**Background**

We sell outdoor and travel gear online and want a foldable GPS quadcopter with a camera for first-time pilots. It travels in a daypack, in our existing padded case. Aircraft in this class come back mostly because of parcel damage, broken propellers and short flights.

**Goals**

- Hover for 27 minutes (0.45 h) on one removable 11.1 V pack, drawing 68 W.
- Full thrust of at least twice the take-off weight.
- Hold position outdoors by satellite, and indoors without it.
- Keep the picture level while the aircraft banks 25 degrees either way. The pilot can point the camera from straight down to 15 degrees above the horizon.
- Fold and open by hand, without tools, and stay open at full power.
- The owner changes the battery without tools and can't insert it upside down. A propeller comes off with a small screwdriver.

**Constraints**

- Folded, with propellers on, it fits the case's compartment: 190 x 130 x 75 mm.
- Take-off mass at most 550 g.
- An open arm takes 8 N at its motor, upward, downward or in the direction of further opening, as in a clumsy catch.
- The packed product survives a 1 m drop in its retail carton.
- Dry weather, 0 to 40 °C.
- The pack must pass UN 38.3 for air freight.
- 50,000 a year. Factory cost at most 80 dollars, for a shop price near 200.
- The maker is a plastics moulder with an electronics assembly line. It can't mould two materials in one shot, and people with hand-held drivers do the assembly.

---

**What 27 minutes does to the weight**

68 W for 0.45 h is 30.6 Wh. Three 2,850 mAh cells hold 31.6 Wh and weigh 147 g. The electronics take about 4 W, so each rotor gets 16 W.

At the 550 g limit a rotor lifts 1.35 N. A 185 mm disc then needs 6.1 W in ideal flow (T^1.5/√(2ρA)). I count on just under a third of the battery's power reaching the air, so that is about 19 W: too much. At 484 g the ideal figure is 5.0 W, or about 16 W electrical. Flight time, not the mass limit, therefore sets the weight. A 130 mm rotor would need 1.4 times the power and loses.

Twice 550 g is 10.8 N, or 2.7 N a rotor. I take 2.9 N at 9,000 rpm. With 42 W at the shaft that is 0.045 N·m, which a bought 1806 outrunner gives without gears, drawing 63 W.

**Four long arms in a 130 mm case**

The motors lie 237 mm apart across and 232 mm lengthwise, which keeps the front rotor discs about 5 mm clear of the fuselage's shoulders. That takes arms of 109 and 112.5 mm. Folded, the front and rear arms of one side overlap for most of their length. At one height, a 26.4 mm motor cup beside an 11.8 mm beam makes 38 mm a side. With the 50 mm fuselage that is 126 mm before any blade is counted, and a folded pair of blades is about 37 mm wide.

So the arms lie at two heights, with the rear rotors 24 mm below the front ones. The rear arms fold forward under the shoulders and the front arms fold back above the rear ones. The front half of the fuselage is drawn in to 43 mm below the deck to make room. The price is an order of folding: rear arms first, because the front legs pass behind them.

The blades swing on pivots and lie back along their arms. Fixed blades would stick out of the case.

**Three shells trap the hinges**

Each hinge pin needs a lug above and below it, in separate pieces, so that the arm can be laid in. The front hinges lie between main body and top cover, the rear ones between main body and belly cover. This puts the seams at 55 and 14.5 mm above the floor. A clamshell with one seam would serve only one pair.

The deck in the main body separates the flight and gimbal boards above from the battery below. The satellite receiver sits under the top cover with a clear view of the sky. The flow camera, for indoor use, looks down through the belly. The video module gives its 1.8 W through a soft pad to a black-anodised aluminium plate in the outside air.

**A joint that holds by itself**

A latch on each arm would add pieces and four things to forget. Instead a coil spring of 19 N presses an acetal cam with two ridges into grooves in the lower lug. The 50 degree ramps, with 8 degrees for their own friction, let go at about 21 N x 4.25 mm x tan 58° = 0.14 N·m, and friction at the cam's keys adds to that. The rotor's torque is 0.045 N·m, a third of it. The grooves lie 4 degrees beyond the stops, so the cam presses an open or folded arm against its stop.

The arm runs on a 3 mm steel spacer over 8 mm, with 0.06 mm of play. At the front motor that allows 0.06/8 x 109 = 0.8 mm each way.

For the 8 N catch, the weakest beam is the rear one where it leaves the knuckle, since it is only 9 mm deep there. At 12 mm from the hinge it sees 8 x 100.5 = 804 N·mm. The open channel has a section modulus of about 45 mm³, so the stress is about 18 MPa, less than half of what ABS yields at. The knuckle and stops are more critical. The front stop wall lies only 7 mm from the axis and would take 125 N alone, so a low rib across the axis shares the load. The rear arm meets a block that reaches 12.5 mm out.

**Blades under 87 N**

A blade of 2.25 g, with its mass centre 43.5 mm from the shaft, pulls 87 N at 9,000 rpm. Hub and blades are therefore nylon with 30 % glass. Each blade turns on a 3.7 mm post of the hub bar, held at both ends by the bar and the hub base.

**A level picture from two motors**

A fixed camera with electronic levelling is cheaper, but crops the picture and smears in low light. A third axis adds a motor and a link for yaw, which the aircraft can hold itself. Two direct-drive motors of 6 mN·m remain. A 16 g camera that is 2 mm out of balance asks for 0.3 mN·m.

The pitch motor holds the barrel at one end only, which saves a second bearing and fork. The overhang is balanced by setting the roll axis 2 mm toward that motor and putting a 5 g brass weight in the far end.

In flight the aircraft's tilt comes off the camera's travel: nose-down off the upward part, nose-up off the downward part. Stops at 90 degrees down and 20 up would serve only a still-air hover. For 25 degrees of tilt the camera turns from 115 degrees down to 40 up, and the link's lower edge is cut back by 1.4 mm to let the lens past.

Seen from the lens, the front propellers begin about 22 degrees beside the picture's middle. A 120 degree lens would show them even in hover, so this one sees 40 degrees across, or 23 high at 16:9. At 40 up the picture then reaches 52 degrees above the aircraft's level. A whole nose would cut in at about 50, so its lower edge is notched ahead of the lens, which frees the view to about 59.

The gimbal hangs from a plate on four hollow silicone balls. I estimate the mount at 30 Hz, against 97 Hz of the rotors in hover. That is still to be tested.

**Wires through the joints**

Each arm's lead winds round a tube inside the knuckle and leaves by a notch wider than the fold, so it only wraps and unwraps. A walled duct on each side holds the rear lead's slack. The gimbal motors have hollow shafts, and the camera's leads run through them.

**Moulds and the cost aim**

At 50,000 a year the shells, arms and camera housings are injection moulded in ABS, with walls of 1.2 mm and draft for release. Carbon tubes would make stiffer arms, but the beam isn't short of strength, and tubes need bonded ends and separate motor mounts. The battery case is flame-retardant ABS. The lamp lenses are separate polycarbonate pieces, since one shot can't hold two materials.

Cost also decides what is shared. Cam, spring, pin, hub bar and lamp board are the same at all four corners, and at either end one undercover serves left and right. Only the arms, blades, hub bases and motor bells are handed.

**Battery**

The cells lie in a welded case with a protection board, which is tested as one unit. They have 2.4 mm to swell into. The pack slides in from the tail and is held by two sprung latches. A keel under it carries the power wires and stops an upside-down pack. Full thrust draws 4 x 63 / 11.1 = 23 A through a 30 A plug.

**Build order and service**

Arms, propellers, gimbal and battery are built as units. With the body on its back, the rear arms go in and the belly cover closes them. Turned over, the body takes dampers, gimbal, boards and front arms. Every socket of the flight and gimbal boards is plugged in the open bay before the top cover goes on. The camera and antenna leads are plugged through the belly's window, which the heat plate then closes. Propellers and battery come last. A propeller comes off with two screws from above.

**Check against the brief**

- Folded size: met, about 170 x 117 x 64 mm in 190 x 130 x 75.
- Mass: met, 484 g of 550.
- 27 minutes at 68 W and 11.1 V: to be tested. 31.6 Wh gives 28 minutes to empty, so there is almost no landing reserve. A larger pack would raise the hover power. The flight board must watch the pack's voltage and land the aircraft by itself before the pack gives out, which the model doesn't show yet; test flights must find the voltage at which it begins. May that landing count in the 27 minutes, since only 1.0 Wh, under a minute's hover, is left after them? That voltage and your answer hold up the release.
- Thrust: met by calculation, 11.6 N against 4.75 N, or 2.4 times.
- Camera: levelling met, with 30 degrees of roll each way. Pointing met by calculation, even with the aircraft tilted 25 degrees: 115 - 25 = 90 degrees down and 40 - 25 = 15 up, with no margin either way. In hover and straight flight the front propellers stay about 22 - 20 = 2 degrees outside the picture. In a banked turn with the camera raised, one of them can still cross it. That stays open: it needs a crop or a narrower lens.
- Position hold, outdoors and indoors: to be tested.
- Folding by hand: met by calculation, as about 0.14 / 0.109 = 1.3 N at the motor frees an arm. Staying open at full power: met by calculation, with three times the rotor's torque.
- Battery change and upside-down guard: met, by two finger latches, and by a pack 29.5 mm high with its keel at a 28 mm tunnel.
- Propeller change: met. With one screw spacing the hubs would fit every motor, and an owner could fit the wrong hand. So the hub screws stand 12.4 mm apart on clockwise motors and 14.3 mm on anticlockwise ones, which costs a second hub base and motor bell.
- 8 N at the motor: beams met by calculation; knuckles and stops to be tested. If the pin alone carried the rear arm, its 3 x 0.9 mm seats would each take 8 x 112.5 / 9.1 = 99 N, or 37 MPa, near ABS's yield. The lugs' share must be worked out first, and the seats deepened if it is small.
- Carton drop and UN 38.3: to be tested.
- Dry weather, 0 to 40 °C: to be tested. Near 0 °C the cells lose more than the spare 1.0 Wh, so the 27 minutes are missed there unless packs start warm; may the manual ask for that? On a 40 °C day the heat plate reaches about 40 + 40 = 80 °C when the aircraft stands streaming, and more in the sun. So the video module must cut its own power on the ground before the plate can burn a hand; that isn't in the model yet, and the limit has to be tested before release.
- 50,000 a year: served by moulding.
- Cost: not costed; the parts and the hand-driving of 83 screws must be priced against 80 dollars before release. Shared pieces, ABS, two gimbal axes and the absence of obstacle sensors serve it.

Two more weak spots: the front blades clear their arms by only about 2.4 mm, and nothing but the detent holds an arm open. Blade droop in hard landings and cam wear have to be measured; a higher hub or a stiffer spring would answer them.

design.py (build123d, millimetres) builds the pieces and their assembly, and ends with product, the parts list, where each made piece names the folder of its shop programs. Its other words: bodies: what moves as one, the first standing still; joins: how the copies of a body hold; joints: a tree, each at 0 in the pose drawn; stops: copies that meet at the end of a range; followers: pushed along until they touch; springs: their two ends; cables: drawn only; order: each copy with the way it comes from, and how far; show: about six seconds of the product at work; limbs: a latch, tab or flap that bends as part of its piece; yearly: how many are made in a year; spec: the ratings, loads, sizes and flows of such a product; drives: what moves each axis; tools: tool points with their payload; balances: it walks, flies, swims or balances. Part 1 of 3:

FILE: design.py
"""Folding GPS camera quadcopter: four folding arms, four direct-drive rotors and a two-axis gimbal.

x is the aircraft's left, y points aft, z is up from the leg tips; the origin lies under the middle of the rotors.
"""
import functools
import math

from build123d import *


# ---------------------------------------------------------------- mouldings and screws
WALL = 1.2
RIB = 1.0
DRAFT = 0.6
LEAD_IN = 0.25  # chamfer where one piece enters another
BOSS_D, PILOT_D, CLEAR_D = 4.0, 1.4, 2.0  # for 1.7 mm thread-forming screws
SINK_D, SINK_BOSS_D = 3.7, 5.8  # well for a screw head, and the tube round it
SIDES = (1, -1)  # left, right

# ---------------------------------------------------------------- fuselage
SEAM = 55.0  # top cover on the main body
BELLY_SEAM = 14.5
CHIN = 38.5  # underside of nose and front shoulders
NOSE_TAPER = 3
NOSE_NOTCH = (-12, 12, -95, -88)  # in the nose's lower edge, ahead of the raised lens
DECK = 42.5  # underside of the board deck
DECK_TOP = DECK + WALL
HALF_WIDTH = 25.0
WAIST_HALF, WAIST_FRONT, WAIST_END = 21.4, -51.0, 5.5
CROWN, CROWN_Y = 62.2, -10.0  # highest point of the dome
DOME_ACROSS, DOME_ALONG = 115, 1600  # its radii
SKIRT, BEVEL = 1.2, 32  # the top cover's upright rim, and the lean of the bevel above it
SHOULDER_TOP = 59.2
NOSE_PLAN = [(0, -93.5, 100), (24, -91.2, 16), (HALF_WIDTH, -60.4)]  # half outlines: x, y, corner radius
TAIL_PLAN = [(HALF_WIDTH, 60.5, 13), (0, 64, 60)]
SHOULDER_BLEND = 3.5  # between the nose's side and the shoulder's front
SHOULDER_PLAN = [(42.5, -56.2, 7), (44.5, -42.5, 7)]
SHOULDER_TRAIL = [(32.5, -32.8, 6), (29, -27, 6), (21, -21)]
TUNNEL_HALF, CATCH_Y = 20.2, 56.7  # battery tunnel, and the jambs that its latches catch behind
INLET_HALF = 13.7  # opening behind the gimbal
REAR_LUG_PLAN = [(21, 23.8), (41.0, 38.5, 8), (39.8, 55.9, 9.5), (21, 57.2)]
REAR_LUG_TOP, REAR_LUG_BEVEL = 32.5, 1.7
REAR_NOTCH = (30.0, 55.0)  # opening in the side wall for the rear knuckle
STOP_REACH, STOP_BACK, STOP_TOP = 12.5, 59.2, 29.2  # the block that stops an open rear arm: along the arm, its aft face, its top
STOP_KEY, STOP_KEY_H = (28.6, 33.0, 55.8, 58.0, 0.9), 3.6  # a tongue of the lower lug stands in that block and holds its foot
BELLY, LOWER_LUG_BOTTOM = 7.5, 13.0
COVER_SCREWS = [(s * x, y) for x, y in ((18, -57), (17.5, 53)) for s in SIDES]
TOWER_TOP = 52.0
BELLY_SCREWS = [(s * x, y) for x, y in ((16.6, -46.1), (22.2, 26)) for s in SIDES]
INLET_SCREWS, FLANK_SCREWS = BELLY_SCREWS[:2], BELLY_SCREWS[2:]
DUCT = (21.1, 24.2, 28.4, 50.2)  # walled off from the battery, it holds the slack of a rear arm's lead
DUCT_SLOT = (21.4, 23.6, 35, 49, 0.5)  # in the deck; the lead's plug, 11 x 2, passes through it
INLET_SLOT = (-13.3, 13.3, -52.8, -48.2, 1)  # in the deck, for the leads that go down to the belly and the gimbal
DRIVER_D = 4.2  # holes in the belly under the top cover's rear screws
TAIL_VENTS, TAIL_VENT_WIDTH, TAIL_VENT_Z = range(-12, 13, 4), 2.2, (46.5, 52.5)  # the air that enters behind the gimbal leaves here
RAIL_X, RAIL_RAMP = 13.0, (56, 61)  # the battery slides on two ribs of the belly cover, which dip under the sill
AIR_SLOTS = range(41, 52, 4)
FEET = [(s * 10, 45) for s in SIDES]

# ---------------------------------------------------------------- arms
FRONT = dict(hinge=(34, -47), angle=-39.4, fold=128, length=109, seat=41.1, root_top=54.9, rim=44.6, cup_bottom=34.4,
             under=[(0, 41.2), (87.5, 41.2), (89.5, 34.4)], over=[(97, 44.6), (92.8, 53.6, 2), (0, 56.7)],
             roof=[(95.1, 44.4), (91.2, 52.4), (27, 54.5), (25, 53.6), (0, 53.6)], screws=(20, 54, 93), controller=72, lens=(14, 0),
             pin=41.1, land=40.0, notch=(48, 216), notch_top=47.7, lead_z=46.1)
REAR = dict(hinge=(31, 45.5), angle=39, fold=-126, length=112.5, seat=18.5, root_top=27.6, rim=20.4, cup_bottom=9.0,
            under=[(0, 18.6), (19, 18.6), (29, 13.5), (89.6, 13.5), (94, 9)], over=[(100.3, 20.4), (95.9, 25.8, 2), (0, 25.8)],
            roof=[(98.5, 20.2), (94.9, 24.6), (0, 24.6)], screws=(35, 56, 97), controller=74, lens=(18, 3),
            pin=17.6, land=15.2, notch=(135, 312), notch_top=22.8, lead_z=21.25)
ARM_HALF, ARM_DRAFT = 5.9, 1  # half the beam's width at the cup's underside
FRONT_STEP = [(-10, -8), (12, -8), (12.5, -2.5, 4), (15.5, 1, 4), (21.5, 4.6, 4), (24, 8), (-10, 8)]  # lowered to pass under the shoulder
REAR_STEP = [(-4, -9), (26, -9), (25.5, -4, 4), (19, 4, 4), (17, 9), (-4, 9)]  # raised to fill the lugs
EDGE_ROUND, NECK_BLEND = 0.6, 4.5  # along the beam's top, and between beam and cup
VENTS = [(3.7, 8), (7, 8), (10.3, 4.5)]  # from the beam's end, length across
VENT_WIDTH = 1.4
CUP_D, CUP_DRAFT, CUP_BORE = 26.4, 1.2, 23.5
CUP_DEPTH = 4.2  # rim to the motor's seat
LEG_TOP, LEG_TIP = (8.4, 15.2, 11.6), (9.0, 12.6, 8.6)  # from and to, beyond the rotor axis; width
LEG_BULGE, LEG_SOLE, LEG_SCREW_Z = 6.0, 2.0, 9.0
TINY_PILOT, TINY_CLEAR, TINY_SINK, TINY_LAND = 0.8, 1.2, 2.2, 0.9  # for 1 mm thread-forming screws
LAMP_D, LAMP_T, LENS_T = 16.6, 0.8, 1.1
LAMP_PADS = [(-4.6, s * 1.4) for s in SIDES]
CONTROLLER = (24, 8, 3.6)  # speed controller

# ---------------------------------------------------------------- fold hinge, the same at all four arms
# An arm's "pin" is the height of its hinge pin's foot and "land" that of the screw's head. Its lead winds round the knuckle's tube at "lead_z",
# and leaves by a "notch" (degrees from the beam) that is wider than the fold, so that the wires only wrap and unwrap.
KNUCKLE_D, GALLERY_D, TUBE_D, KNUCKLE_DRAFT = 17.4, 15.0, 10.1, 1.2
KNUCKLE_RIBS = (130, 230)  # they join the tube to the knuckle's wall, and leave the lead's way free
FLANK_RIB = 36  # degrees to either side of the beam: two ribs as thick as the wall carry its flanks into the tube
HEEL_SPAN, HEEL_T, HEEL_H = (6, 13), 2.0, 2.1  # a front arm's second stop, across the axis from the first: its radii, thickness and height
END_PLAY = 0.1  # above and below the knuckle
PIN_D, PIN_BORE, PIN_L = 3.0, 1.9, 10.0  # a steel spacer, screwed tight between the lugs
PIN_RUN, PIN_SEAT = 3.06, 0.9  # the arm's bearing on it, 8 long; its depth in each lug
SLEEVE_D, HINGE_BOSS_D, HINGE_ROOT_D, HINGE_SCREW_L = 4.9, 4.8, 5.6, 16
CAM_D, CAM_BORE, CAM_T, CAM_KEY, CAM_KEY_H, CAM_SEAT_D = 7.7, 5.2, 1.2, 2.8, 4.2, 13.2
CAM_GAP, CAM_LIFT, CAM_CLICK = 0.5, 0.9, 0.3  # its face over the lug with the arm at a stop; its rise; the part of that on the steep ramp
CAM_RESERVE = 0.4  # the ramp runs on so far below the ridge, so that the cam still drives the arm when play and wear are taken up
RIDGE_SPAN, RIDGE_LAND, RAMP = (3.5, 5.0), 0.4, 50
RUN_IN = 18  # slope of the track that leads into each groove: it pulls the arm home over the last 26 degrees
OVERTRAVEL = 4  # each groove lies so many degrees beyond the arm's stop, so that the cam presses the arm against it
SPRING_D, SPRING_WIRE, SPRING_COILS, SPRING_FREE, SPRING_FITTED = 6.9, 0.8, 2, 7.6, 5.2
SPRING_SEAT = CAM_GAP + CAM_T + SPRING_FITTED

# ---------------------------------------------------------------- rotor motor 1806 and propeller
BELL_D, MOTOR_H, SHAFT_D = 22.6, 16.1, 2.0
MOTOR_BASE_D, MOTOR_BASE_T, MOTOR_TUBE_D = 19.0, 3.0, 6.6
STATOR_D, STATOR_H, STATOR_Z = 18.0, 6.0, 5.8
RING_Z = (4.0, 13.0)
MOTOR_BEARING, MOTOR_BEARING_Z = (5.0, 2.5), (1.0, 10.0)  # 2 x 5 x 2.5
MOTOR_HOLES = [(6 * math.cos(math.radians(a)), 6 * math.sin(math.radians(a))) for a in (0, 120, 240)]  # M2 on a 12 circle
PHASE_SLOT = (-8.3, 3.25)  # the phase wires leave through the cup's floor
HUB_HOLES = {-1: [(0, s * 6.2) for s in SIDES], 1: [(s * 3.6, s * 6.2) for s in SIDES]}  # M1.6, by spin: neither hub fits the other's motor
PIVOT = 8.5
PIVOTS = [(s * PIVOT, 0) for s in SIDES]
HUB_LENGTH, HUB_WIDTH, HUB_BASE_T, HUB_WING_T, HUB_BAR_Z, HUB_BAR_T = 25.0, 8.0, 2.4, 1.0, 5.5, 1.9
PIVOT_SINK, POST_D = 1.5, 3.7
EYE_D, EYE_T, EYE_BORE = 7.4, 3.0, 3.85
EYE_REACH = 2.4  # the eye runs on as a raised boss at the blade's root
BLADE_Z = (HUB_BASE_T + HUB_BAR_Z) / 2
BLADE_EDGE = 0.7
# from the pivot; leading and trailing edge; their heights; thickness; camber
BLADE_ROWS = [(2.2, 2.5, 2.5, 0, 0, 2.2, 0), (5.5, 4.2, 4.4, 0.7, -0.7, 2.1, 0), (10, 6, 7.2, 1.4, -1.7, 2.0, 0.3), (16, 7.5, 10.5, 1.7, -3.1, 1.8, 0.7),
              (23, 8.5, 12.5, 1.7, -3.5, 1.7, 0.9), (31, 8.9, 11.9, 1.7, -3.2, 1.6, 0.9), (41, 8.8, 10.3, 1.8, -2.5, 1.5, 0.9), (52, 8.1, 8.7, 1.9, -1.5, 1.3, 0.7),
              (63, 7.1, 7.1, 2.1, -0.4, 1.2, 0.5), (72, 5.9, 5.7, 2.2, 0.4, 1.1, 0.4), (78, 4.7, 4.5, 2.2, 0.9, 1.0, 0.3), (82, 3.2, 3.1, 2.2, 1.3, 1.0, 0.1),
              (84, 1.3, 1.3, 2.0, 1.7, 0.9, 0)]
BLADE_SWING = (-100, 100)

# ---------------------------------------------------------------- gimbal; its pieces are built round the point where the pitch axis crosses the aircraft's middle plane
GIMBAL = (0, -77, 23)
BARREL_D = 19.0
BARREL_X = (-19.0, -11.3, 11.2)  # end cap, its seam, the barrel's end at the pitch motor
LENS_X, SNOUT_D, SNOUT_END = -2.5, 15.0, 11.0
LENS_SEAT, LENS_HEAD_D, LENS_THREAD = 9.3, 12.4, 7.0  # M7 x 0.35
FOCUS = 0.5  # room behind the lens's head, to screw it into focus
LAND = 6.6  # flat inside the barrel that the lens holder is glued to
GIMBAL_MOTOR_D, GIMBAL_MOTOR_H, GIMBAL_PITCH = 16.2, 9.0, 4.5  # M1.6 at both faces
GIMBAL_STACK = (14, 4)  # the stator's diameter and height: 6 mN m is 4.9 kPa of shear in its air gap
GIMBAL_BORE = 4.2  # the hollow shaft passes the leads' plugs, 3.5 x 1.4 when turned lengthwise
FLANGE, FLANGE_BORE = 1.4, 4.6  # walls that the gimbal motors are screwed to
PITCH_FACE = BARREL_X[2] - 2  # the pitch motor's rotor stands in the barrel's end
LINK_X = PITCH_FACE + GIMBAL_MOTOR_H + FLANGE  # the link's outer face
LINK_CAP_T, LINK_HALF = 3.0, 4.5
LINK_CHANNEL, LINK_LIP = 3.2, 9.8  # half the room between the link's two flanges, and their edge behind the pitch axis
LENS_PASS = 11.2  # the lower flange's edge where the lens turns past it
CAP_SCREW, CAP_BOSS = [(5.2, -2.9)], 1.1
CAP_BORE = BARREL_D - 2 * WALL
CAP_PEG_D, CAP_PEG_H, CAP_PEG_ANGLES, CAP_PEG_PLAY = 1.4, 1.0, (60, 240), 0.1  # two pegs in that bore keep the cap from turning about its screw
ROLL_FACE = 14.0  # roll motor's rotor, behind the pitch axis
ROLL_X = 2.0  # the roll axis lies toward the pitch motor, and a weight in the end cap balances the rest
WEIGHT_D, WEIGHT_L = 14.0, 4.0
ROLL_RANGE, PITCH_RANGE = (-30, 30), (-115, 40)  # the pitch holds 25 degrees of the aircraft's own tilt at either end
STOP_MARGIN, FINGER = 2, 2.4  # two fingers of the link, this wide, meet the ends of their notches so many degrees beyond each range
HANGER_Y = ROLL_FACE + GIMBAL_MOTOR_H
HANGER_HALF, HANGER_BLOCK = 5.8, 4.0
HANGER_SCREWS = [(ROLL_X + s * 3.3, GIMBAL[1] + HANGER_Y + FLANGE - HANGER_BLOCK / 2) for s in SIDES]
DAMPERS = [(s * x, y) for x, y in ((9, -83), (11, -64)) for s in SIDES]
DAMPER_H, DAMPER_D, DAMPER_WALL, DAMPER_NECK, DAMPER_FLANGE, DAMPER_BORE = 6.0, 9.4, 0.6, 3.8, 5.6, 2.2
PLATE_Z = DECK_TOP + DAMPER_H

# ---------------------------------------------------------------- boards and modules
FLIGHT_BOARD, FLIGHT_AT = (34, 66, 1.0), (0, -5, 48.2)
FLIGHT_HOLES = [(s * 14, t * 21) for t in SIDES for s in SIDES]
ARM_SOCKETS = [(s * 8.5, t * FLIGHT_BOARD[1] / 2) for t in (-1, 1) for s in SIDES]  # their mouths, as those below
SIDE_SOCKETS = dict(satellite=(17, 11), video=(17, -11), gimbal=(-17, -2), flow=(-17, -12))
CONTACT_Z, CONTACT_X = 37.0, 2.5
SUPPLY_PADS, ANTENNA_PAD = [(s * CONTACT_X, -21) for s in SIDES], (-14, 12)
GIMBAL_BOARD, GIMBAL_BOARD_AT = (32, 24, 0.8), (0, -73, PLATE_Z + 3.7)
GIMBAL_BOARD_HOLES = [(s * 13, -6) for s in SIDES]
GIMBAL_SOCKETS = dict(roll=(-5.6, 12), pitch=(5.6, 12), camera=(16, 3.4), supply=(-16, 1))  # their mouths
VIDEO, VIDEO_AT, VIDEO_HOLES = (24, 40, 0.8), (0, -19, 11.3), [(s * 8.5, s * 16.5) for s in SIDES]  # in the belly, over the heat plate
SPREADER, SPREADER_H = (-10, 10, -10, 12, 1), 2.8
THERMAL_PAD = 1.25  # soft; spreader and heat plate squeeze it
VIDEO_SOCKETS, VIDEO_MOUTH = dict(left=10.2, link=5.6, camera=-0.5, right=-4.8), -19.5  # along its front edge, underneath; left and right are the antennas'
VIDEO_WINDOW = [(-6.2, -23, 1), (11.8, -23, 1), (11.8, -10.6), (10.5, -10.6), (10.5, 12.5, 1), (-10.5, 12.5, 1), (-10.5, -10.6, 1), (-6.2, -10.6)]
HEAT_PLATE, HEAT_PLATE_T = (-18, 18, -43.5, 22, 3), 0.8
HEAT_PLATE_SCREWS = [(s * 14.6, y) for y in (-36, 16) for s in SIDES]
GPS, GPS_AT, GPS_HOLES = (28, 20, 0.8), (0, 9, 55.2), [(s * 11.8, 0) for s in SIDES]  # clear of the battery's board and plug: the hover current adds 2 uT at its compass
FLOW, FLOW_AT, FLOW_HOLES = (22, 14, 0.8), (0, 31, 11.3), [(s * 8, 0) for s in SIDES]
FLOW_LENS_D = 6.0
PLUG_AT, PLUG_HOLES = (0, -45.5, DECK_TOP + 3), [(s * 8.5, 0) for s in SIDES]

PACK_HALF, PACK_FRONT, PACK_WALL = 19.6, -42.5, 1.1
PACK_Z = (BELLY_SEAM + 0.1, DECK - 0.2)
PACK_RIM = PACK_Z[1] - PACK_WALL
PACK_STEP, PACK_NECK = 45.6, 16.2  # the pack narrows for its latch arms
PACK_PLAN = [(PACK_HALF, PACK_FRONT, 2), (PACK_HALF, PACK_STEP), (PACK_NECK, PACK_STEP), (PACK_NECK, 61.8, 2), (0, 64, 60)]
PACK_CHAMFER = 1.0  # under its nose
KEEL_HALF, KEEL_Z, KEEL_WALL = 3.3, 12.8, 0.9  # the two power wires lie side by side in a keel, which also bars the pack when it is upside down
LATCH_Z, LATCH_END, LATCH_T, BARB, LATCH_SWING = (29.0, 36.0), 64.0, 1.5, 1.0, 6
HOOK_GAP = 0.6  # of this the jamb's draft takes 0.3, and the rest is overtravel
CELL, CELL_AT = (35.5, 79, 7.7), (0, 4.8)  # three leave 2.4 under the lid, a tenth of their height, to swell into
CELL_PAD = 3.0  # soft foam in that room
PACK_BOARD, PACK_BOARD_Y = (29, 24, 0.8), 55.8
PACK_BOARD_Z = PACK_Z[0] + PACK_WALL + PACK_BOARD[1] / 2
PACK_LIGHTS = [(x, 8.5) for x in (-7.5, -2.5, 2.5, 7.5)]  # on that board
PACK_BUTTON, BUTTON_D, SWITCH_H = (0, 3.9), 3.9, 4.3  # 6 x 6 x 4.3 tactile switch
PACK_PADS = dict(cells_plus=(-2.4, -2.6), cells_minus=(2.4, -2.6), out_plus=(-2.4, -9), out_minus=(2.4, -9), tap_1=(12.3, 7.4), tap_2=(12.3, 10.2))
SOCKET = (10, 5.5, 6)


# ================================================================ features
def tan(degrees):
    return math.tan(math.radians(degrees))


def polar(radius, degrees):
    return radius * math.cos(math.radians(degrees)), radius * math.sin(math.radians(degrees))


def both(half):
    """A half outline and its mirror image in x = 0."""
    return half + [(-x, *rest) for x, *rest in reversed(half) if x]


def handed(corners, side):
    return [(side * x, *rest) for x, *rest in corners]


def rect(x0, x1, y0, y1, radius=0):
    return [(x0, y0, radius), (x1, y0, radius), (x1, y1, radius), (x0, y1, radius)]


def outline(corners, z=0, grow=0):
    """The closed outline through corners (x, y, radius) at height z, moved outward by grow."""
    points = [Vector(c[0], c[1], z) for c in corners]
    turn = math.copysign(1, sum(a.cross(b).Z for a, b in zip(points, points[1:] + points[:1])))
    arcs = []
    for k, corner in enumerate(corners):
        come, go = (points[k] - points[k - 1]).normalized(), (points[(k + 1) % len(points)] - points[k]).normalized()
        tip = points[k] + Vector(come.Y + go.Y, -come.X - go.X) * (turn * grow / (1 + come.dot(go)))
        if len(corner) < 3 or not corner[2]:
            arcs.append([tip])
            continue
        radius = max(corner[2] + grow * math.copysign(1, turn * come.cross(go).Z), 0.2)
        half = math.acos(come.dot(go)) / 2
        reach = radius * math.tan(half)
        arcs.append([tip - come * reach, tip + (go - come).normalized() * (radius / math.cos(half) - radius), tip + go * reach])
    edges = []
    for arc, following in zip(arcs, arcs[1:] + arcs[:1]):
        edges += [Edge.make_three_point_arc(*arc)] if len(arc) > 1 else []
        edges.append(Edge.make_line(arc[-1], following[0]))
    return Wire(edges)


def stack(corners, levels):
    """A solid of one outline through levels (z, grow): a drafted or bevelled extrusion."""
    return Solid.make_loft([outline(corners, z, grow) for z, grow in sorted(levels)], ruled=True)


def prism(corners, z0, z1, draft=DRAFT, grow=0):
    """The outline at z0, extruded to z1; it narrows on the way by draft."""
    if not draft:
        return Solid.extrude(Face(outline(corners, z0, grow)), (0, 0, z1 - z0))
    return stack(corners, [(z0, grow), (z1, grow - abs(z1 - z0) * tan(draft))])


def peg(x, y, d, z0, z1, draft=DRAFT):
    """A round of diameter d at z0, extruded to z1; it narrows on the way by draft."""
    base = Plane((x, y, z0), x_dir=(1, 0, 0), z_dir=(0, 0, z1 - z0))
    high = abs(z1 - z0)
    return Solid.make_cone(d / 2, d / 2 - high * tan(draft), high, base) if draft else Solid.make_cylinder(d / 2, high, base)


def across(profile, half):
    """A side view (x, z), extruded to half on either side."""
    return Plane.XZ * prism(profile, -half, half, 0)


def turned(profile):
    """A half section (radius, z), revolved about z."""
    return Solid.revolve(Plane.XZ * Face(outline(profile)), 360, Axis.Z)


def pad(corners, z0, z1, draft=DRAFT, grow=0, on=Plane.XY):
    add(on * prism(corners, z0, z1, draft, grow))


def pocket(corners, z0, z1, draft=DRAFT, grow=0, on=Plane.XY):
    add(on * prism(corners, z0, z1, draft, grow), mode=Mode.SUBTRACT)


def bosses(places, d, z0, z1, draft=DRAFT, on=Plane.XY):
    add([on * peg(x, y, d, z0, z1, draft) for x, y in places])


def holes(places, d, z0, z1, draft=0, on=Plane.XY):
    add([on * peg(x, y, d, z0, z1, draft) for x, y in places], mode=Mode.SUBTRACT)


def lead_ins(places, d, z, way):
    """Chamfers on holes of diameter d that begin at z and run up (way 1) or down (-1)."""
    holes(places, d + 2 * LEAD_IN, z, z + way * LEAD_IN, 45)


def swing_room(low, high):
    """What a finger sweeps, as an outline, while it turns from low to high degrees about the origin and on by the stops' margin."""
    middle, half = (low + high) / 2, (high - low) / 2 + STOP_MARGIN
    x, y = polar(-FINGER / 2 / polar(1, half)[1], middle)
    return [(x, y)] + shifted([polar(15, middle + k * half) for k in (-1, 0, 1)], (x, y))


def shifted(places, at):
    return [(x + at[0], y + at[1]) for x, y in places]


CENTRE = [(0, 0)]
ALONG_X = Plane.YZ  # outlines in (y, z), heights along +x
AHEAD = Plane.XZ  # outlines in (x, z), heights along -y


def beside_arm(arm, along, aside, folded=False):
    """A point given along and beside a left arm, in the fuselage's plan."""
    c, s = polar(1, arm["angle"] + arm["fold"] * folded)
    return arm["hinge"][0] + along * c - aside * s, arm["hinge"][1] + along * s + aside * c


def flank(arm, z):
    """Half the beam's width at height z."""
    return ARM_HALF - (z - arm["cup_bottom"]) * tan(ARM_DRAFT)


def hinges(arm):
    return [(s * arm["hinge"][0], arm["hinge"][1]) for s in SIDES]


def ridges():
    """The cam's two V ridges along x, with their backs at z = 0."""
    deep, land = CAM_GAP + CAM_LIFT, RIDGE_LAND / 2
    back = land + deep / tan(RAMP)
    return [ALONG_X * prism([(-back, 0), (back, 0), (land, -deep), (-land, -deep)], s * RIDGE_SPAN[0], s * RIDGE_SPAN[1], 0) for s in SIDES]


def groove(way):
    """A ridge's groove along x, below z = 0. On the side that the ridge comes from (way, along y), a long slope leads down to the steep ramp."""
    rest, deep, knee = polar(RIDGE_SPAN[1], OVERTRAVEL)[1] + RIDGE_LAND / 2 + 0.01, CAM_LIFT + CAM_RESERVE, CAM_LIFT - CAM_CLICK
    crest = rest + CAM_CLICK / tan(RAMP)
    section = [(-RIDGE_LAND / 2 - deep / tan(RAMP), 0), (-RIDGE_LAND / 2, -deep), (rest - CAM_RESERVE / tan(RAMP), -deep), (crest, -knee), (crest + knee / tan(RUN_IN), 0)]
    return ALONG_X * prism(handed(section, way), RIDGE_SPAN[0] - 0.8, RIDGE_SPAN[1] + 0.25, 0)


def bearing_span(arm):
    """The heights between which the arm runs on its pin; at the upper one it bears on the lug's boss."""
    return arm["pin"] + PIN_SEAT + END_PLAY, arm["pin"] + PIN_L - PIN_SEAT - END_PLAY / 2


def lower_hinges(arm, underside):
    """In each lower lug: grooves for the open and the folded arm, the pin's seat, and the screw's well."""
    seat, way, mouth = arm["seat"], math.copysign(1, arm["fold"]), arm["pin"] + PIN_SEAT
    for side, (x, y) in zip(SIDES, hinges(arm)):
        for angle, comes in ((arm["angle"] - way * OVERTRAVEL, way), (arm["angle"] + arm["fold"] + way * OVERTRAVEL, -way)):
            add([Location((x, y, seat), side * angle + turn) * groove(side * comes) for turn in (0, 180)], mode=Mode.SUBTRACT)
    if arm is FRONT:  # this lug is too thin to sink the pin in
        bosses(hinges(arm), HINGE_BOSS_D, seat, mouth)
    holes(hinges(arm), PIN_D, arm["pin"], mouth)
    lead_ins(hinges(arm), PIN_D, mouth, -1)
    holes(hinges(arm), SINK_D, arm["land"], underside, -DRAFT)
    holes(hinges(arm), CLEAR_D, arm["land"], arm["pin"])


def upper_hinges(arm, underside):
    """Under each upper lug: a boss that enters the knuckle, seats the pin and takes the screw."""
    end = arm["pin"] + PIN_L
    bosses(hinges(arm), HINGE_BOSS_D, end - PIN_SEAT, underside, -DRAFT)
    holes(hinges(arm), PIN_D, end - PIN_SEAT, end)
    lead_ins(hinges(arm), PIN_D, end - PIN_SEAT, 1)
    holes(hinges(arm), PILOT_D + 0.05, end, arm["land"] + HINGE_SCREW_L + 0.5, DRAFT)


# ================================================================ fuselage
HULL = both(NOSE_PLAN + TAIL_PLAN)
CABIN = both([(HALF_WIDTH, -50)] + TAIL_PLAN)
NOSE_ROOM = both(NOSE_PLAN + [(HALF_WIDTH, -45)])
WAIST = both([(WAIST_HALF, WAIST_FRONT, 7), (WAIST_HALF, WAIST_END + 8)])
SHOULDER_ROOT = (*NOSE_PLAN[-1], SHOULDER_BLEND)
SHOULDERS = both([(HALF_WIDTH - 2, -69), SHOULDER_ROOT] + SHOULDER_PLAN + SHOULDER_TRAIL)
TUNNEL = both([(INLET_HALF, WAIST_FRONT - 3), (INLET_HALF, PACK_FRONT - 0.7, 1.5), (TUNNEL_HALF, PACK_FRONT - 0.7), (TUNNEL_HALF, WAIST_END + 1), (24.2, WAIST_END + 5),
               (24.2, FLANK_SCREWS[0][1]), (TUNNEL_HALF, FLANK_SCREWS[0][1]), (TUNNEL_HALF, CATCH_Y - 4.6), (22.6, CATCH_Y - 4.6),
               (21.4, CATCH_Y), (TUNNEL_HALF, CATCH_Y), (TUNNEL_HALF, 100)])
TAIL_SPREAD = (SEAM - BELLY_SEAM) * tan(DRAFT)  # the side walls' draft, at the belly seam


def cover_body(inset=0, bottom=SEAM):
    """The top cover's outer body, or what lies inset within it: a bevelled dome, and the shoulders."""
    def bevelled(plan, top):
        return stack(plan, [(bottom, -inset * 1.1), (SEAM + SKIRT, -inset * 1.1 - 0.04), (top, -inset * 1.1 - (top - SEAM - SKIRT) * tan(BEVEL))])
    half, top = HALF_WIDTH + 3, CROWN - inset
    edge = top - DOME_ACROSS + math.sqrt(DOME_ACROSS ** 2 - half ** 2)
    a, b, c, d = ((x, CROWN_Y, z) for x, z in ((-half, edge), (half, edge), (half, CHIN), (-half, CHIN)))
    section = Face(Wire([Edge.make_three_point_arc(a, (0, CROWN_Y, top), b), Edge.make_line(b, c), Edge.make_line(c, d), Edge.make_line(d, a)]))
    axis = Axis((0, CROWN_Y, CROWN - DOME_ALONG), (1, 0, 0))
    dome = Solid.revolve(section.rotate(axis, -4), 8, axis)
    return (bevelled(HULL, CROWN + 1) & dome) + bevelled(SHOULDERS, SHOULDER_TOP - inset)


def make_top_cover():
    ribs = [peg(x, y, BOSS_D, TOWER_TOP, CROWN, -DRAFT) for x, y in COVER_SCREWS]
    ribs += [peg(x, y, BOSS_D, GPS_AT[2] + GPS[2], CROWN, -DRAFT) for x, y in shifted(GPS_HOLES, GPS_AT)]
    inner = HALF_WIDTH - WALL - 0.15
    tabs = [rect(-3, 3, -91.7, -91.7 + WALL), rect(-3, 3, 61.9 - WALL, 61.9)]  # they locate the cover inside the wall
    for side, (x, y) in zip(SIDES, hinges(FRONT)):
        tabs += [handed(rect(inner - RIB, inner, at - 4, at + 4), side) for at in (-14, 12, 38)]
        ribs.append(peg(x, y, HINGE_ROOT_D, SEAM, CROWN, -DRAFT))
        for rib in (rect(x - 11, x + 11, y - RIB / 2, y + RIB / 2), rect(x - RIB / 2, x + RIB / 2, y - 12, y + 15)):
            ribs.append(prism(rib, SEAM, CROWN, -DRAFT))  # the knuckle bears on them
    ribs += [prism(tab, SEAM - 1.5, CROWN, -DRAFT) for tab in tabs]
    with BuildPart() as cover:
        add(cover_body())
        add(cover_body(WALL, SEAM - 1), mode=Mode.SUBTRACT)
        within = cover_body(WALL / 2, TOWER_TOP - 1)
        for rib in ribs:
            add(rib & within)
        holes(COVER_SCREWS, PILOT_D, TOWER_TOP, TOWER_TOP + 5.5, DRAFT)
        holes(shifted(GPS_HOLES, GPS_AT), PILOT_D, GPS_AT[2], GPS_AT[2] + 5.1, DRAFT)
        upper_hinges(FRONT, SEAM)
    return cover.part


def scoop():
    """What is taken from the sides and the front below the deck, where the rear arms and their blades lie folded."""
    def side_view(x, end):
        return ALONG_X * outline([(-70, 10), (end + 0.5, 10), (end, DECK, 5), (-70, DECK)], x)
    out, inside = HALF_WIDTH + 1, WAIST_HALF - 0.5
    return Solid.make_loft([side_view(x, WAIST_END + abs(x) - WAIST_HALF) for x in (-out, -inside, inside, out)], ruled=True)


def front_pocket():
    """Room for the left front knuckle; the end of the wall ahead of it is the arm's stop."""
    side = -flank(FRONT, FRONT["seat"] + END_PLAY) - 0.02
    return [(WAIST_HALF + 0.3, -59.15), beside_arm(FRONT, 6.7, side), beside_arm(FRONT, 22, side), (52, -36.5), (WAIST_HALF + 0.3, -36.5)]


def heel_stop():
    """A low rib in that room, under the lead. The end of the knuckle's notch meets it as the flank meets the wall, and the two share the load."""
    turn = FRONT["notch"][1]
    end = [polar(radius, turn) for radius in HEEL_SPAN]
    corners = shifted(end, polar(0.02, turn - 90)) + shifted(end[::-1], polar(HEEL_T, turn - 90))
    return [beside_arm(FRONT, *corner) for corner in corners]


def stop_block():
    """Behind the left rear knuckle; its slanted face is the open arm's stop."""
    side = flank(REAR, REAR["seat"] + END_PLAY) + 0.02
    tip = beside_arm(REAR, STOP_REACH, side)
    return [(21, 55.1), beside_arm(REAR, 6.9, side), tip, (tip[0] - 1.1, STOP_BACK), (STOP_KEY[0] - 1, STOP_BACK), (21, 56.7)]


def stop_bevel(side):
    """It slopes the block's tip down behind the arm, outside the lug."""
    start, end = STOP_REACH - 2.4, STOP_REACH + 1
    wedge = across([(start, STOP_TOP), (end, STOP_TOP - 5), (end, STOP_TOP + 1), (start, STOP_TOP + 1)], 12)
    wedge = Location((side * REAR["hinge"][0], REAR["hinge"][1], 0), REAR["angle"] if side > 0 else 180 - REAR["angle"]) * wedge
    return wedge - prism(handed(REAR_LUG_PLAN, side), REAR["seat"], SEAM, 0, 0.02)


def tail_vents():
    return [AHEAD * prism(rect(x - TAIL_VENT_WIDTH / 2, x + TAIL_VENT_WIDTH / 2, *TAIL_VENT_Z, 0.9), -59, -70, 0) for x in TAIL_VENTS]


def make_main_body():
    rear_under, rear_foot = REAR["root_top"] + END_PLAY, REAR["seat"] + END_PLAY
    with BuildPart() as body:
        pad(CABIN, SEAM, BELLY_SEAM, -DRAFT)
        add(scoop(), mode=Mode.SUBTRACT)
        pad(WAIST, BELLY_SEAM, DECK + WALL / 2, -DRAFT)
        pad(both(NOSE_PLAN[:-1] + [SHOULDER_ROOT] + SHOULDER_PLAN + [(37, -37, 5)]), SEAM, CHIN, NOSE_TAPER)
        for side, (x, y) in zip(SIDES, hinges(REAR)):  # upper rear lugs, each with the block that stops its open arm
            lug = handed(REAR_LUG_PLAN, side)
            add(stack(lug, [(rear_under, -0.05), (STOP_TOP, 0), (REAR_LUG_TOP - REAR_LUG_BEVEL, -0.05), (REAR_LUG_TOP, -1.3)]))
            outboard = prism(handed(rect(HALF_WIDTH + 0.6, 50, REAR_NOTCH[0] + 0.2, REAR_NOTCH[1] - 1.1), side), rear_under - 1, REAR_LUG_TOP)
            add(prism(lug, rear_under - 1, REAR_LUG_TOP - WALL, grow=-1.6) & outboard, mode=Mode.SUBTRACT)
            bosses([(x, y)], HINGE_ROOT_D, rear_under, REAR_LUG_TOP - 1, -DRAFT)
            pad(handed(rect(HALF_WIDTH, 39.8, y - RIB / 2, y + RIB / 2), side), rear_under, REAR_LUG_TOP - 1, -DRAFT)
            pad(rect(x - RIB / 2, x + RIB / 2, y - 13, y + 10), rear_under, REAR_LUG_TOP - 1, -DRAFT)
            add(prism(handed(stop_block(), side), rear_foot, STOP_TOP, -ARM_DRAFT) - stop_bevel(side))
            pocket(handed(rect(*STOP_KEY), side), rear_foot, STOP_TOP - WALL)
        # electronics bay above the deck; gimbal recess and battery tunnel below it
        pocket(NOSE_ROOM, SEAM, DECK_TOP, NOSE_TAPER, -WALL)
        pocket(CABIN, SEAM, DECK_TOP, grow=-WALL)
        pocket(both([(0, -91.4, 100), (21.9, -89.3, 14), (22.7, -63), (20.4, -61.3), (20.4, WAIST_FRONT - 0.8)]), CHIN, DECK)
        pocket(rect(*NOSE_NOTCH), CHIN - 1, DECK)
        pocket(TUNNEL, BELLY_SEAM, DECK)
        for side in SIDES:
            pocket(handed(front_pocket(), side), FRONT["seat"], SEAM + 1, -NOSE_TAPER)
            pad(handed(heel_stop(), side), FRONT["seat"], FRONT["seat"] + HEEL_H)
            pocket(handed(rect(*DUCT), side), BELLY_SEAM, DECK)
            pocket(handed(rect(TUNNEL_HALF + 1, HALF_WIDTH + 2, *REAR_NOTCH), side), BELLY_SEAM, rear_under)
            stop = flank(FRONT, DECK) + 0.02  # a rib stops the folded front arm
            pad(handed([(HALF_WIDTH - 0.5, -34.9), beside_arm(FRONT, 12.2, stop, True), beside_arm(FRONT, 13.8, stop, True), (HALF_WIDTH - 0.5, -33.3)], side), DECK, SEAM)
            stop = -flank(REAR, rear_foot) - 0.02  # and another the folded rear arm
            rib = [(HALF_WIDTH - 0.4, REAR_NOTCH[0] - 0.2), beside_arm(REAR, 15.4, stop, True), beside_arm(REAR, 17, stop, True), (HALF_WIDTH - 0.4, REAR_NOTCH[0] - 1.8)]
            pad(handed(rib, side), rear_foot, rear_under + 0.3, -DRAFT)
        lower_hinges(FRONT, CHIN)
        upper_hinges(REAR, rear_under)
        add(tail_vents(), mode=Mode.SUBTRACT)
        # towers for the top cover's screws, columns for the belly cover's, bosses for the boards
        bosses(COVER_SCREWS, SINK_BOSS_D, TOWER_TOP, DECK_TOP, -DRAFT)
        holes(COVER_SCREWS, SINK_D, TOWER_TOP - WALL, DECK, -DRAFT)
        holes(COVER_SCREWS, CLEAR_D, TOWER_TOP - WALL, TOWER_TOP)
        bosses(FLANK_SCREWS, BOSS_D + 0.3, BELLY_SEAM, DECK, -DRAFT)
        holes(BELLY_SCREWS, PILOT_D, BELLY_SEAM, BELLY_SEAM + 5.5, DRAFT)
        holes(INLET_SCREWS, 4.2, DECK_TOP, BELLY_SEAM + 6.5, DRAFT)
        holes(FLANK_SCREWS, 2.4, DECK_TOP, BELLY_SEAM + 8, DRAFT)
        for places, at in ((FLIGHT_HOLES, FLIGHT_AT), (PLUG_HOLES, PLUG_AT)):
            bosses(shifted(places, at), BOSS_D, at[2], DECK_TOP, -DRAFT)
            holes(shifted(places, at), PILOT_D, at[2], at[2] - 4.4)
        # openings in the deck: dampers, gimbal hanger, battery plug, leads
        holes(DAMPERS, DAMPER_NECK, DECK, DECK_TOP)
        pocket(rect(ROLL_X - 7.5, ROLL_X + 7.5, -58.5, -50.5, 1), DECK, DECK_TOP, 0)
        pocket(rect(-5.7, 5.7, PLUG_AT[1] - 4, PLUG_AT[1] + 7.3, 0.5), DECK, DECK_TOP, 0)
        pocket(rect(*INLET_SLOT), DECK, DECK_TOP, 0)
        for side in SIDES:
            pocket(handed(rect(*DUCT_SLOT), side), DECK, DECK_TOP, 0)
    return body.part


LOWER_LUG_PLAN = [(DUCT[0] + 0.3, REAR_NOTCH[0] + 0.3), (30, REAR_NOTCH[0] + 0.3, 4), REAR_LUG_PLAN[1], (40.2, 51.5, 8), (34.8, STOP_BACK, 2), (STOP_KEY[0] - 1.2, STOP_BACK),
                  (24.2, REAR_NOTCH[1] - 0.3), (DUCT[0] + 0.3, REAR_NOTCH[1] - 0.3)]
KEEL_NOTCH = rect(-KEEL_HALF - 0.3, KEEL_HALF + 0.3, 56, 66)


def belly_body(inset=0, top=BELLY_SEAM):
    """The belly cover's outer body, or what lies inset within it: a bevelled tub, wider at the tail."""
    def tub(plan, grow, bevel):
        grow, knee, floor = grow - inset, BELLY_SEAM - SKIRT + inset * tan(bevel / 2), BELLY + inset
        return stack(plan, [(top, grow), (knee, grow - 0.04), (floor, grow - (knee - floor) * tan(bevel))])
    return tub(WAIST, 0, 25) + tub(both([(15, WAIST_END - 6), (HALF_WIDTH, WAIST_END + 4)] + TAIL_PLAN), TAIL_SPREAD, 45)


def make_belly_cover():
    floor = BELLY + WALL
    with BuildPart() as cover:
        add(belly_body())
        for side in SIDES:  # lower rear lugs
            add(stack(handed(LOWER_LUG_PLAN, side), [(LOWER_LUG_BOTTOM, -1.1), (BELLY_SEAM, 0), (REAR["seat"], -0.1)]))
        add(belly_body(WALL, BELLY_SEAM) - [prism(handed(LOWER_LUG_PLAN, s), BELLY, SEAM, -DRAFT, 0.1) for s in SIDES], mode=Mode.SUBTRACT)
        for side, (x, y) in zip(SIDES, hinges(REAR)):
            pocket(handed(LOWER_LUG_PLAN, side), REAR["seat"], LOWER_LUG_BOTTOM + WALL, grow=-1.5)
            bosses([(x, y)], CAM_SEAT_D, REAR["seat"], LOWER_LUG_BOTTOM + 1, -DRAFT)
            pad(handed(rect(DUCT[0] + 1, 39.8, y - RIB / 2, y + RIB / 2), side), REAR["seat"], LOWER_LUG_BOTTOM + 1, -DRAFT)
            pad(rect(x - RIB / 2, x + RIB / 2, y - 13.5, y + 11), REAR["seat"], LOWER_LUG_BOTTOM + 1, -DRAFT)
            tip = REAR["seat"] + STOP_KEY_H  # the tongue enters its block before the cam touches
            add(stack(handed(rect(*STOP_KEY), side), [(LOWER_LUG_BOTTOM + 1, -0.03), (tip - 0.8, -0.11), (tip, -0.5)]))
            rail = prism(rect(side * RAIL_X - RIB / 2, side * RAIL_X + RIB / 2, PACK_FRONT + 2, RAIL_RAMP[1]), PACK_Z[0], floor - 0.1, -DRAFT)
            ramp = [(RAIL_RAMP[0], PACK_Z[0]), (RAIL_RAMP[1] + 1, PACK_Z[0] - 0.5), (RAIL_RAMP[1] + 1, PACK_Z[0])]
            add((rail - ALONG_X * prism(ramp, -HALF_WIDTH, HALF_WIDTH, 0)) & belly_body(WALL / 4, BELLY_SEAM + 1))
        lower_hinges(REAR, LOWER_LUG_BOTTOM)
        pocket(KEEL_NOTCH, KEEL_Z - 0.3, BELLY_SEAM, -DRAFT)
        holes(COVER_SCREWS[2:], DRIVER_D, BELLY, BELLY_SEAM)
        within = belly_body(WALL / 4)
        for x, y in BELLY_SCREWS:
            add(peg(x, y, SINK_BOSS_D, BELLY_SEAM, BELLY, -DRAFT) & within)
        holes(BELLY_SCREWS, SINK_D, BELLY_SEAM - WALL, BELLY, -DRAFT)
        holes(BELLY_SCREWS, CLEAR_D, BELLY_SEAM - WALL, BELLY_SEAM)
        # bosses and windows of flow camera, video module and heat plate, and air slots
        for places, top in ((shifted(FLOW_HOLES, FLOW_AT), FLOW_AT[2]), (shifted(VIDEO_HOLES, VIDEO_AT), VIDEO_AT[2]), (HEAT_PLATE_SCREWS, BELLY + 4.4)):
            bosses(places, BOSS_D, top, floor, -DRAFT)
            holes(places, PILOT_D, top, BELLY)
        holes([FLOW_AT[:2]], FLOW_LENS_D + 0.4, BELLY, floor)
        pocket(VIDEO_WINDOW, BELLY, floor, 0, on=Pos(*VIDEO_AT[:2]))
        for y in AIR_SLOTS:
            pocket(rect(-5, 5, y, y + 1.6, 0.7), BELLY, floor, 0)
    return cover.part


def make_heat_plate():
    """It closes the belly's window and gives the video module's 1.8 W to the outside air: about 40 K above it standing, 16 in flight."""
    with BuildPart() as plate:
        pad(rect(*HEAT_PLATE), 0, HEAT_PLATE_T, 0)
        holes(HEAT_PLATE_SCREWS, CLEAR_D, 0, HEAT_PLATE_T)
    return plate.part


def make_thermal_pad():
    with BuildPart() as sheet:
        pad(rect(*SPREADER), 0, THERMAL_PAD, 0)
    return sheet.part


# ================================================================ arms; built along +x from the hinge, at their true height
def beam_plan(arm, inset):
    return prism(rect(0, arm["length"] - 8, inset - ARM_HALF, ARM_HALF - inset), arm["cup_bottom"], SEAM + 3, ARM_DRAFT)


def underside(arm, lift=0):
    """The side view of the arm's lower edge, or of a line that far inside it."""
    line = [(-12, arm["under"][0][1])] + arm["under"][1:] + [(arm["length"] + 20, arm["cup_bottom"])]
    slopes = [0] + [math.atan2(a[1] - b[1], b[0] - a[0]) for a, b in zip(line, line[1:])] + [0]
    return [(x + lift * math.tan((before + after) / 2), z + lift) for (x, z), before, after in zip(line, slopes, slopes[1:])]


def motor_seat(arm):
    return arm["rim"] - CUP_DEPTH


def under_z(arm, x):
    return [z for start, z in arm["under"] if start <= x][-1]


def lamp_z(arm):
    return arm["cup_bottom"] + WALL + LENS_T


def leg_section(arm, row, z, grow=0):
    return outline(rect(arm["length"] + row[0], arm["length"] + row[1], -row[2] / 2, row[2] / 2, 1.5), z, grow)


def leg_row(z):
    return [tip + (top - tip) * z / FRONT["cup_bottom"] for tip, top in zip(LEG_TIP, LEG_TOP)]


def leg():
    rows = ((LEG_TIP, 0, -0.5), (leg_row(0.8), 0.8, 0), (LEG_TOP, FRONT["cup_bottom"], 0))
    return Solid.make_loft([leg_section(FRONT, *row) for row in rows], ruled=True)


def leg_seam(z):
    """Where the undercover's tongue, which closes the leg's inner side, meets the arm."""
    return FRONT["length"] + leg_row(z)[0] + WALL


def leg_lid_room():
    low = FRONT["cup_bottom"]
    return across([(-40, -30), (leg_seam(-30), -30), (leg_seam(low), low), (leg_seam(low), SEAM), (-40, SEAM)], 40)


def leg_hollow(inset=WALL, start=FRONT["length"] + 6):
    sections = []
    for z in (LEG_SOLE + inset - WALL, FRONT["cup_bottom"] - inset):
        _, outer, width = leg_row(z)
        end, half = FRONT["length"] + outer - inset, width / 2 - inset
        mouth = half + (end - start) * tan(1)
        sections.append(outline([(start, -mouth), (end, -half, 0.4), (end, half, 0.4), (start, mouth)], z))
    return Solid.make_loft(sections, ruled=True)


def leg_mouth():
    """It opens the leg's hollow to the cup, through the floor beside the motor."""
    x, seat, low = FRONT["length"], motor_seat(FRONT), FRONT["cup_bottom"] - WALL - 0.3
    return prism(rect(x + 9.2, x + 14, -4.1, 4.1), seat, low, CUP_DRAFT) & peg(x, 0, CUP_BORE - 0.2, seat, low, CUP_DRAFT)


def channel(arm, inset=WALL):
    """The hollow of the beam."""
    end, lift = arm["length"] - 9, WALL - inset
    side_view = [(0, 0), (end, 0), (end, motor_seat(arm) - inset), (arm["roof"][0][0] + lift + 0.2, motor_seat(arm) - inset)] + [(x + lift * bool(x), z + lift) for x, z in arm["roof"]]
    return beam_plan(arm, inset) & across(side_view, 10)


def lead_exit(arm):
    """The notch in the foot of the knuckle's wall."""
    first, last = arm["notch"]
    turns = [first + (last - first) * k / 6 for k in range(7)]
    return prism([polar(KNUCKLE_D / 2 + 2, a) for a in turns] + [polar(GALLERY_D / 2 - 1, a) for a in reversed(turns)], arm["seat"] + END_PLAY, arm["notch_top"])

def beam(arm):
    """The solid beam: its side view, with the upper edges rounded."""
    end, low = arm["length"] - 8, arm["cup_bottom"]
    (foot, rim), crown, root = arm["over"]
    slope = (foot - crown[0]) / (crown[1] - rim)
    with BuildPart() as solid:
        add(beam_plan(arm, 0) & across([(0, low), (foot + slope * (rim - low), low), crown, root], 10))
        upper = solid.edges().filter_by_position(Axis.X, 1, end - 0.3).filter_by_position(Axis.Z, low + 1, SEAM + 3)
        fillet(upper.filter_by(lambda edge: abs(edge.center().Y) > 1), EDGE_ROUND)
        add(across(arm["under"] + [(end + 1, low), (end + 1, SEAM + 3), (0, SEAM + 3)], 10), mode=Mode.INTERSECT)
    return solid.part


def neck(arm):
    """The blend between the beam's flanks and the cup, as an outline."""
    cup, half = CUP_D / 2 - 0.05, ARM_HALF - 0.05
    turn = math.degrees(math.acos((half + NECK_BLEND) / (cup + NECK_BLEND)))
    centre, reach = arm["length"] - polar(cup + NECK_BLEND, turn)[1], NECK_BLEND * tan(turn / 2)
    x, y = polar(reach + 0.3, turn)
    side = [(centre - 0.3, half), (centre + reach, half, NECK_BLEND), (centre + reach + x, half + y), (centre + reach + x + 2, half)]
    return side + [(x, -y, *radius) for x, y, *radius in reversed(side)]


def arm_shell(arm):
    """A left arm: knuckle, beam and motor cup, open underneath."""
    length, bottom, top, seat = arm["length"], arm["seat"] + END_PLAY, arm["root_top"], motor_seat(arm)
    rotor = [(length, 0)]
    with BuildPart() as shell:
        add(beam(arm))
        if arm is FRONT:
            pocket(FRONT_STEP, top, top + 3, -20)
            crest = (LEG_TOP[0], CUP_D / 2 - 1, LEG_TOP[2] - 1.6)  # the leg's root swells out of the cup
            rows = ((LEG_TOP, 0, 0), (LEG_TOP, 2, -0.25), (crest, LEG_BULGE, -0.3))
            add(Solid.make_loft([leg_section(arm, row, arm["cup_bottom"] + z, grow) for row, z, grow in rows], ruled=True) - leg_lid_room())
            add(leg() - leg_lid_room())
        else:
            add(beam_plan(arm, 0) & prism(REAR_STEP, arm["over"][-1][1] - 1, top, 40, tan(40)))
        bosses(CENTRE, KNUCKLE_D, bottom, top, KNUCKLE_DRAFT)
        bosses(rotor, CUP_D, arm["cup_bottom"], arm["rim"], CUP_DRAFT)
        pad(neck(arm), arm["cup_bottom"], arm["rim"], CUP_DRAFT)
        add(channel(arm), mode=Mode.SUBTRACT)
        holes(CENTRE, GALLERY_D, bottom, top - WALL, KNUCKLE_DRAFT)
        holes(rotor, CUP_BORE + 0.2, arm["rim"], seat, CUP_DRAFT)
        holes(rotor, CUP_D - 2 * WALL, arm["cup_bottom"], seat - WALL, CUP_DRAFT)
        if arm is FRONT:  # the leg is hollow for the antenna, and runs up to the cup's floor
            pad(rect(leg_seam(arm["cup_bottom"]), length + 11.2, -LEG_TOP[2] / 2 + 0.3, LEG_TOP[2] / 2 - 0.3), arm["cup_bottom"], seat - WALL, -CUP_DRAFT)
            pad(rect(length + 11, length + 12.4, -4.8, 4.8), arm["cup_bottom"], seat - WALL, 0)
            add([leg_hollow(), leg_mouth()], mode=Mode.SUBTRACT)
            screw, inner = [(0, LEG_SCREW_Z)], leg_seam(LEG_SCREW_Z)
            add((ALONG_X * peg(0, LEG_SCREW_Z, 2.8, inner - 0.1, inner + 2.5, -DRAFT)) - leg_lid_room())
            holes(screw, TINY_PILOT, inner - 0.1, inner + 2.3, on=ALONG_X)
        # hinge: a tube for cam and spring with slots for the cam's keys, the sleeve that runs on the pin, the lead's way out
        spring_seat, (foot, head), sleeve = arm["seat"] + SPRING_SEAT, bearing_span(arm), SLEEVE_D / 2
        bosses(CENTRE, TUBE_D, bottom, top - WALL / 2, -DRAFT)
        holes(CENTRE, CAM_D + 0.35, bottom, spring_seat, DRAFT)
        lead_ins(CENTRE, CAM_D + 0.35, bottom, 1)
        pocket(rect(-TUBE_D / 2 - 0.5, TUBE_D / 2 + 0.5, -CAM_KEY / 2 - 0.1, CAM_KEY / 2 + 0.1), bottom, arm["seat"] + CAM_GAP + CAM_KEY_H + CAM_LIFT + 0.3)
        add(turned([(0, foot), (sleeve - LEAD_IN, foot), (sleeve, foot + LEAD_IN), (sleeve + (spring_seat - foot) * tan(DRAFT), spring_seat), (0, spring_seat)]))
        holes(CENTRE, HINGE_BOSS_D + 0.25, head, top, -DRAFT)
        holes(CENTRE, PIN_RUN, foot, head)
        for d, z, way in ((PIN_RUN, foot, 1), (PIN_RUN, head, -1), (HINGE_BOSS_D + 0.4, top, -1)):
            lead_ins(CENTRE, d, z, way)
        add(lead_exit(arm), mode=Mode.SUBTRACT)
        for turn in KNUCKLE_RIBS:
            z = bottom if turn > arm["notch"][1] else arm["notch_top"]  # beyond the notch a rib is clear of the lead, and backs the wall at the second stop
            pad(rect(TUBE_D / 2 - 0.3, GALLERY_D / 2 + 0.4, -RIB / 2, RIB / 2), z, top - WALL / 2, -DRAFT, on=Rot(0, 0, turn))
        for turn, z in ((FLANK_RIB, arm["notch_top"]), (-FLANK_RIB, bottom)):  # the lead passes under the first; the second is as deep as the beam
            rib = prism(rect(TUBE_D / 2 - 0.3, KNUCKLE_D / 2 + 1, -WALL / 2, WALL / 2), z, top - WALL / 2, -DRAFT)
            add((Rot(0, 0, turn) * rib) & beam_plan(arm, WALL / 2))
        if arm is REAR:  # a rib backs the flank where it meets the stop block
            pad(rect(STOP_REACH - 1.6, STOP_REACH - 0.2, 2.4, ARM_HALF - 0.9), bottom + WALL + 0.1, top - 2, -DRAFT)
        # motor seat, and two posts that hold the lamp board down
        holes(shifted(MOTOR_HOLES, rotor[0]), 2.2, seat - WALL, seat)
        holes(rotor, 5.4, seat - WALL, seat)
        pocket(rect(length + PHASE_SLOT[0] - 2.2, length + PHASE_SLOT[0] + 1.2, PHASE_SLOT[1] - 1.7, PHASE_SLOT[1] + 1.6, 0.6), seat - WALL, seat, 0)
        bosses(shifted([polar(7, 62), polar(7, -62)], rotor[0]), 2, lamp_z(arm) + LAMP_T, seat - WALL, -DRAFT)
        # bosses for the undercover, and the vents over the speed controller
        within = channel(arm, WALL / 2)
        for x in arm["screws"]:
            foot = under_z(arm, x) + 2.7
            add(peg(x, 0, BOSS_D - 0.4, foot, SEAM + 1, -ARM_DRAFT) & within)
            if x == arm["screws"][-1]:  # tied to the beam's end wall
                add(prism(rect(x, x + 4, -1.3, 1.3), seat - WALL, SEAM + 1, -ARM_DRAFT) & within)
            holes([(x, 0)], PILOT_D + 0.05, foot, foot + 5.6, ARM_DRAFT)
        end, crown, _ = arm["over"][1]
        for back, span in VENTS:
            pocket(rect(end - back - VENT_WIDTH / 2, end - back + VENT_WIDTH / 2, -span / 2, span / 2, 0.5), crown - 2, crown + 1, 0)
    return shell.part


@functools.cache
def make_front_left_arm():
    return arm_shell(FRONT)


@functools.cache
def make_rear_left_arm():
    return arm_shell(REAR)


def mirrored(piece):
    with BuildPart() as other:
        add(mirror(piece, Plane.XZ, mode=Mode.PRIVATE))
    return other.part


def make_front_right_arm():
    return mirrored(make_front_left_arm())


def make_rear_right_arm():
    return mirrored(make_rear_left_arm())


def undercover(arm):
    """The strip that closes an arm and its cup from below; the front one also closes the leg."""
    length, low, gap = arm["length"], arm["cup_bottom"], WALL + 0.1
    band = across(underside(arm) + underside(arm, WALL)[::-1], 20)
    with BuildPart() as cover:
        add(band & (beam_plan(arm, gap) - peg(0, 0, KNUCKLE_D + 0.6, low, SEAM + 4, -DRAFT)))
        bosses([(length, 0)], CUP_D - 2 * gap, low, low + WALL, CUP_DRAFT)
        if arm is FRONT:
            add(leg() - prism(rect(0, 200, -20, 20), -1, 0.8, 0))
            add(leg_lid_room(), mode=Mode.INTERSECT)
            inner = leg_seam(LEG_SCREW_Z)
            holes([(0, LEG_SCREW_Z)], TINY_CLEAR, inner - 2, inner + 1, on=ALONG_X)
            holes([(0, LEG_SCREW_Z)], TINY_SINK, inner - 2, inner - TINY_LAND, on=ALONG_X)
        holes([(length, 0)], arm["lens"][0] + 0.2, low, low + WALL)
        key = length - arm["lens"][0] / 2 - 0.5  # it keeps the lens from turning
        pad(rect(key - 1.2, key, -RIB / 2, RIB / 2), low + WALL, low + WALL + LENS_T - 0.2)
        for x in arm["screws"]:
            z = under_z(arm, x)
            bosses([(x, 0)], SINK_BOSS_D, z + 2.7, z + WALL / 2, -DRAFT)
            holes([(x, 0)], SINK_D, z, z + 1.6)
            holes([(x, 0)], CLEAR_D, z, z + 2.7)
    return cover.part


def make_front_undercover():
    return undercover(FRONT)


def make_rear_undercover():
    return undercover(REAR)


def lamp_lens(arm):
    d, proud = arm["lens"]
    r, low, flange = d / 2, -WALL - proud, d / 2 + 1.3
    with BuildPart() as lens:
        add(turned([(0, low), (r - 0.1, low, 1 if proud else 0), (r, 0), (flange, 0), (flange, LENS_T), (r - 1.2, LENS_T), (r - 1.3, low + LENS_T), (0, low + LENS_T)]))
        pocket(rect(-flange - 1, -r - 0.3, -RIB / 2 - 0.1, RIB / 2 + 0.1), 0, LENS_T, 0)
    return lens.part


def make_front_lens():
    return lamp_lens(FRONT)


def make_rear_lens():
    return lamp_lens(REAR)


def make_hinge_cam():
    """Pressed down by the spring."""
    with BuildPart() as cam:
        bosses(CENTRE, CAM_D, 0, CAM_T, 0)
        pad(rect(-RIDGE_SPAN[1], RIDGE_SPAN[1], -CAM_KEY / 2, CAM_KEY / 2), 0, CAM_T, 0)
        for side in SIDES:
            key = handed(rect(SPRING_D / 2 + 0.2, RIDGE_SPAN[1], -CAM_KEY / 2, CAM_KEY / 2), side)
            add(stack(key, [(CAM_T, 0), (CAM_KEY_H - 0.7, -0.03), (CAM_KEY_H, -0.35)]))
        add(ridges())
        holes(CENTRE, CAM_BORE, 0, CAM_T)
        lead_ins(CENTRE, CAM_BORE, CAM_T, -1)
    return cam.part


def make_hinge_pin():
    with BuildPart() as pin:
        bosses(CENTRE, PIN_D, 0, PIN_L, 0)
        chamfer(pin.edges().filter_by(GeomType.CIRCLE), 0.15)
        holes(CENTRE, PIN_BORE, 0, PIN_L)
    return pin.part


def make_hinge_spring():
    with BuildPart() as spring:
        with BuildSketch():
            Circle(SPRING_D / 2)
            Circle(SPRING_D / 2 - SPRING_WIRE, mode=Mode.SUBTRACT)
        extrude(amount=SPRING_FITTED)
    return spring.part


# ================================================================ propellers; z = 0 is the bell's top
def hub_base(spin):
    """Its screws are spaced by the rotor's direction, so that it fits no motor of the other."""
    x, y = HUB_HOLES[spin][0]
    with BuildPart() as hub:
        with BuildSketch():
            SlotOverall(HUB_LENGTH, HUB_WIDTH)
        extrude(amount=HUB_BASE_T, taper=1)
        with BuildSketch():
            SlotOverall(2 * math.hypot(x, y) + 4.4, 4.4, rotation=math.degrees(math.atan2(y, x)))
            Circle(5.6)
        extrude(amount=HUB_WING_T)
        bosses(CENTRE, 4.4, HUB_BASE_T, HUB_BAR_Z)
        holes(CENTRE, SHAFT_D + 0.1, 0, HUB_BAR_Z)
        holes(HUB_HOLES[spin], 1.8, 0, HUB_WING_T)
        holes(PIVOTS, SINK_D - 0.2, 0, PIVOT_SINK)
        holes(PIVOTS, CLEAR_D - 0.2, 0, HUB_BASE_T)
    return hub.part


def make_clockwise_hub_base():
    return hub_base(-1)
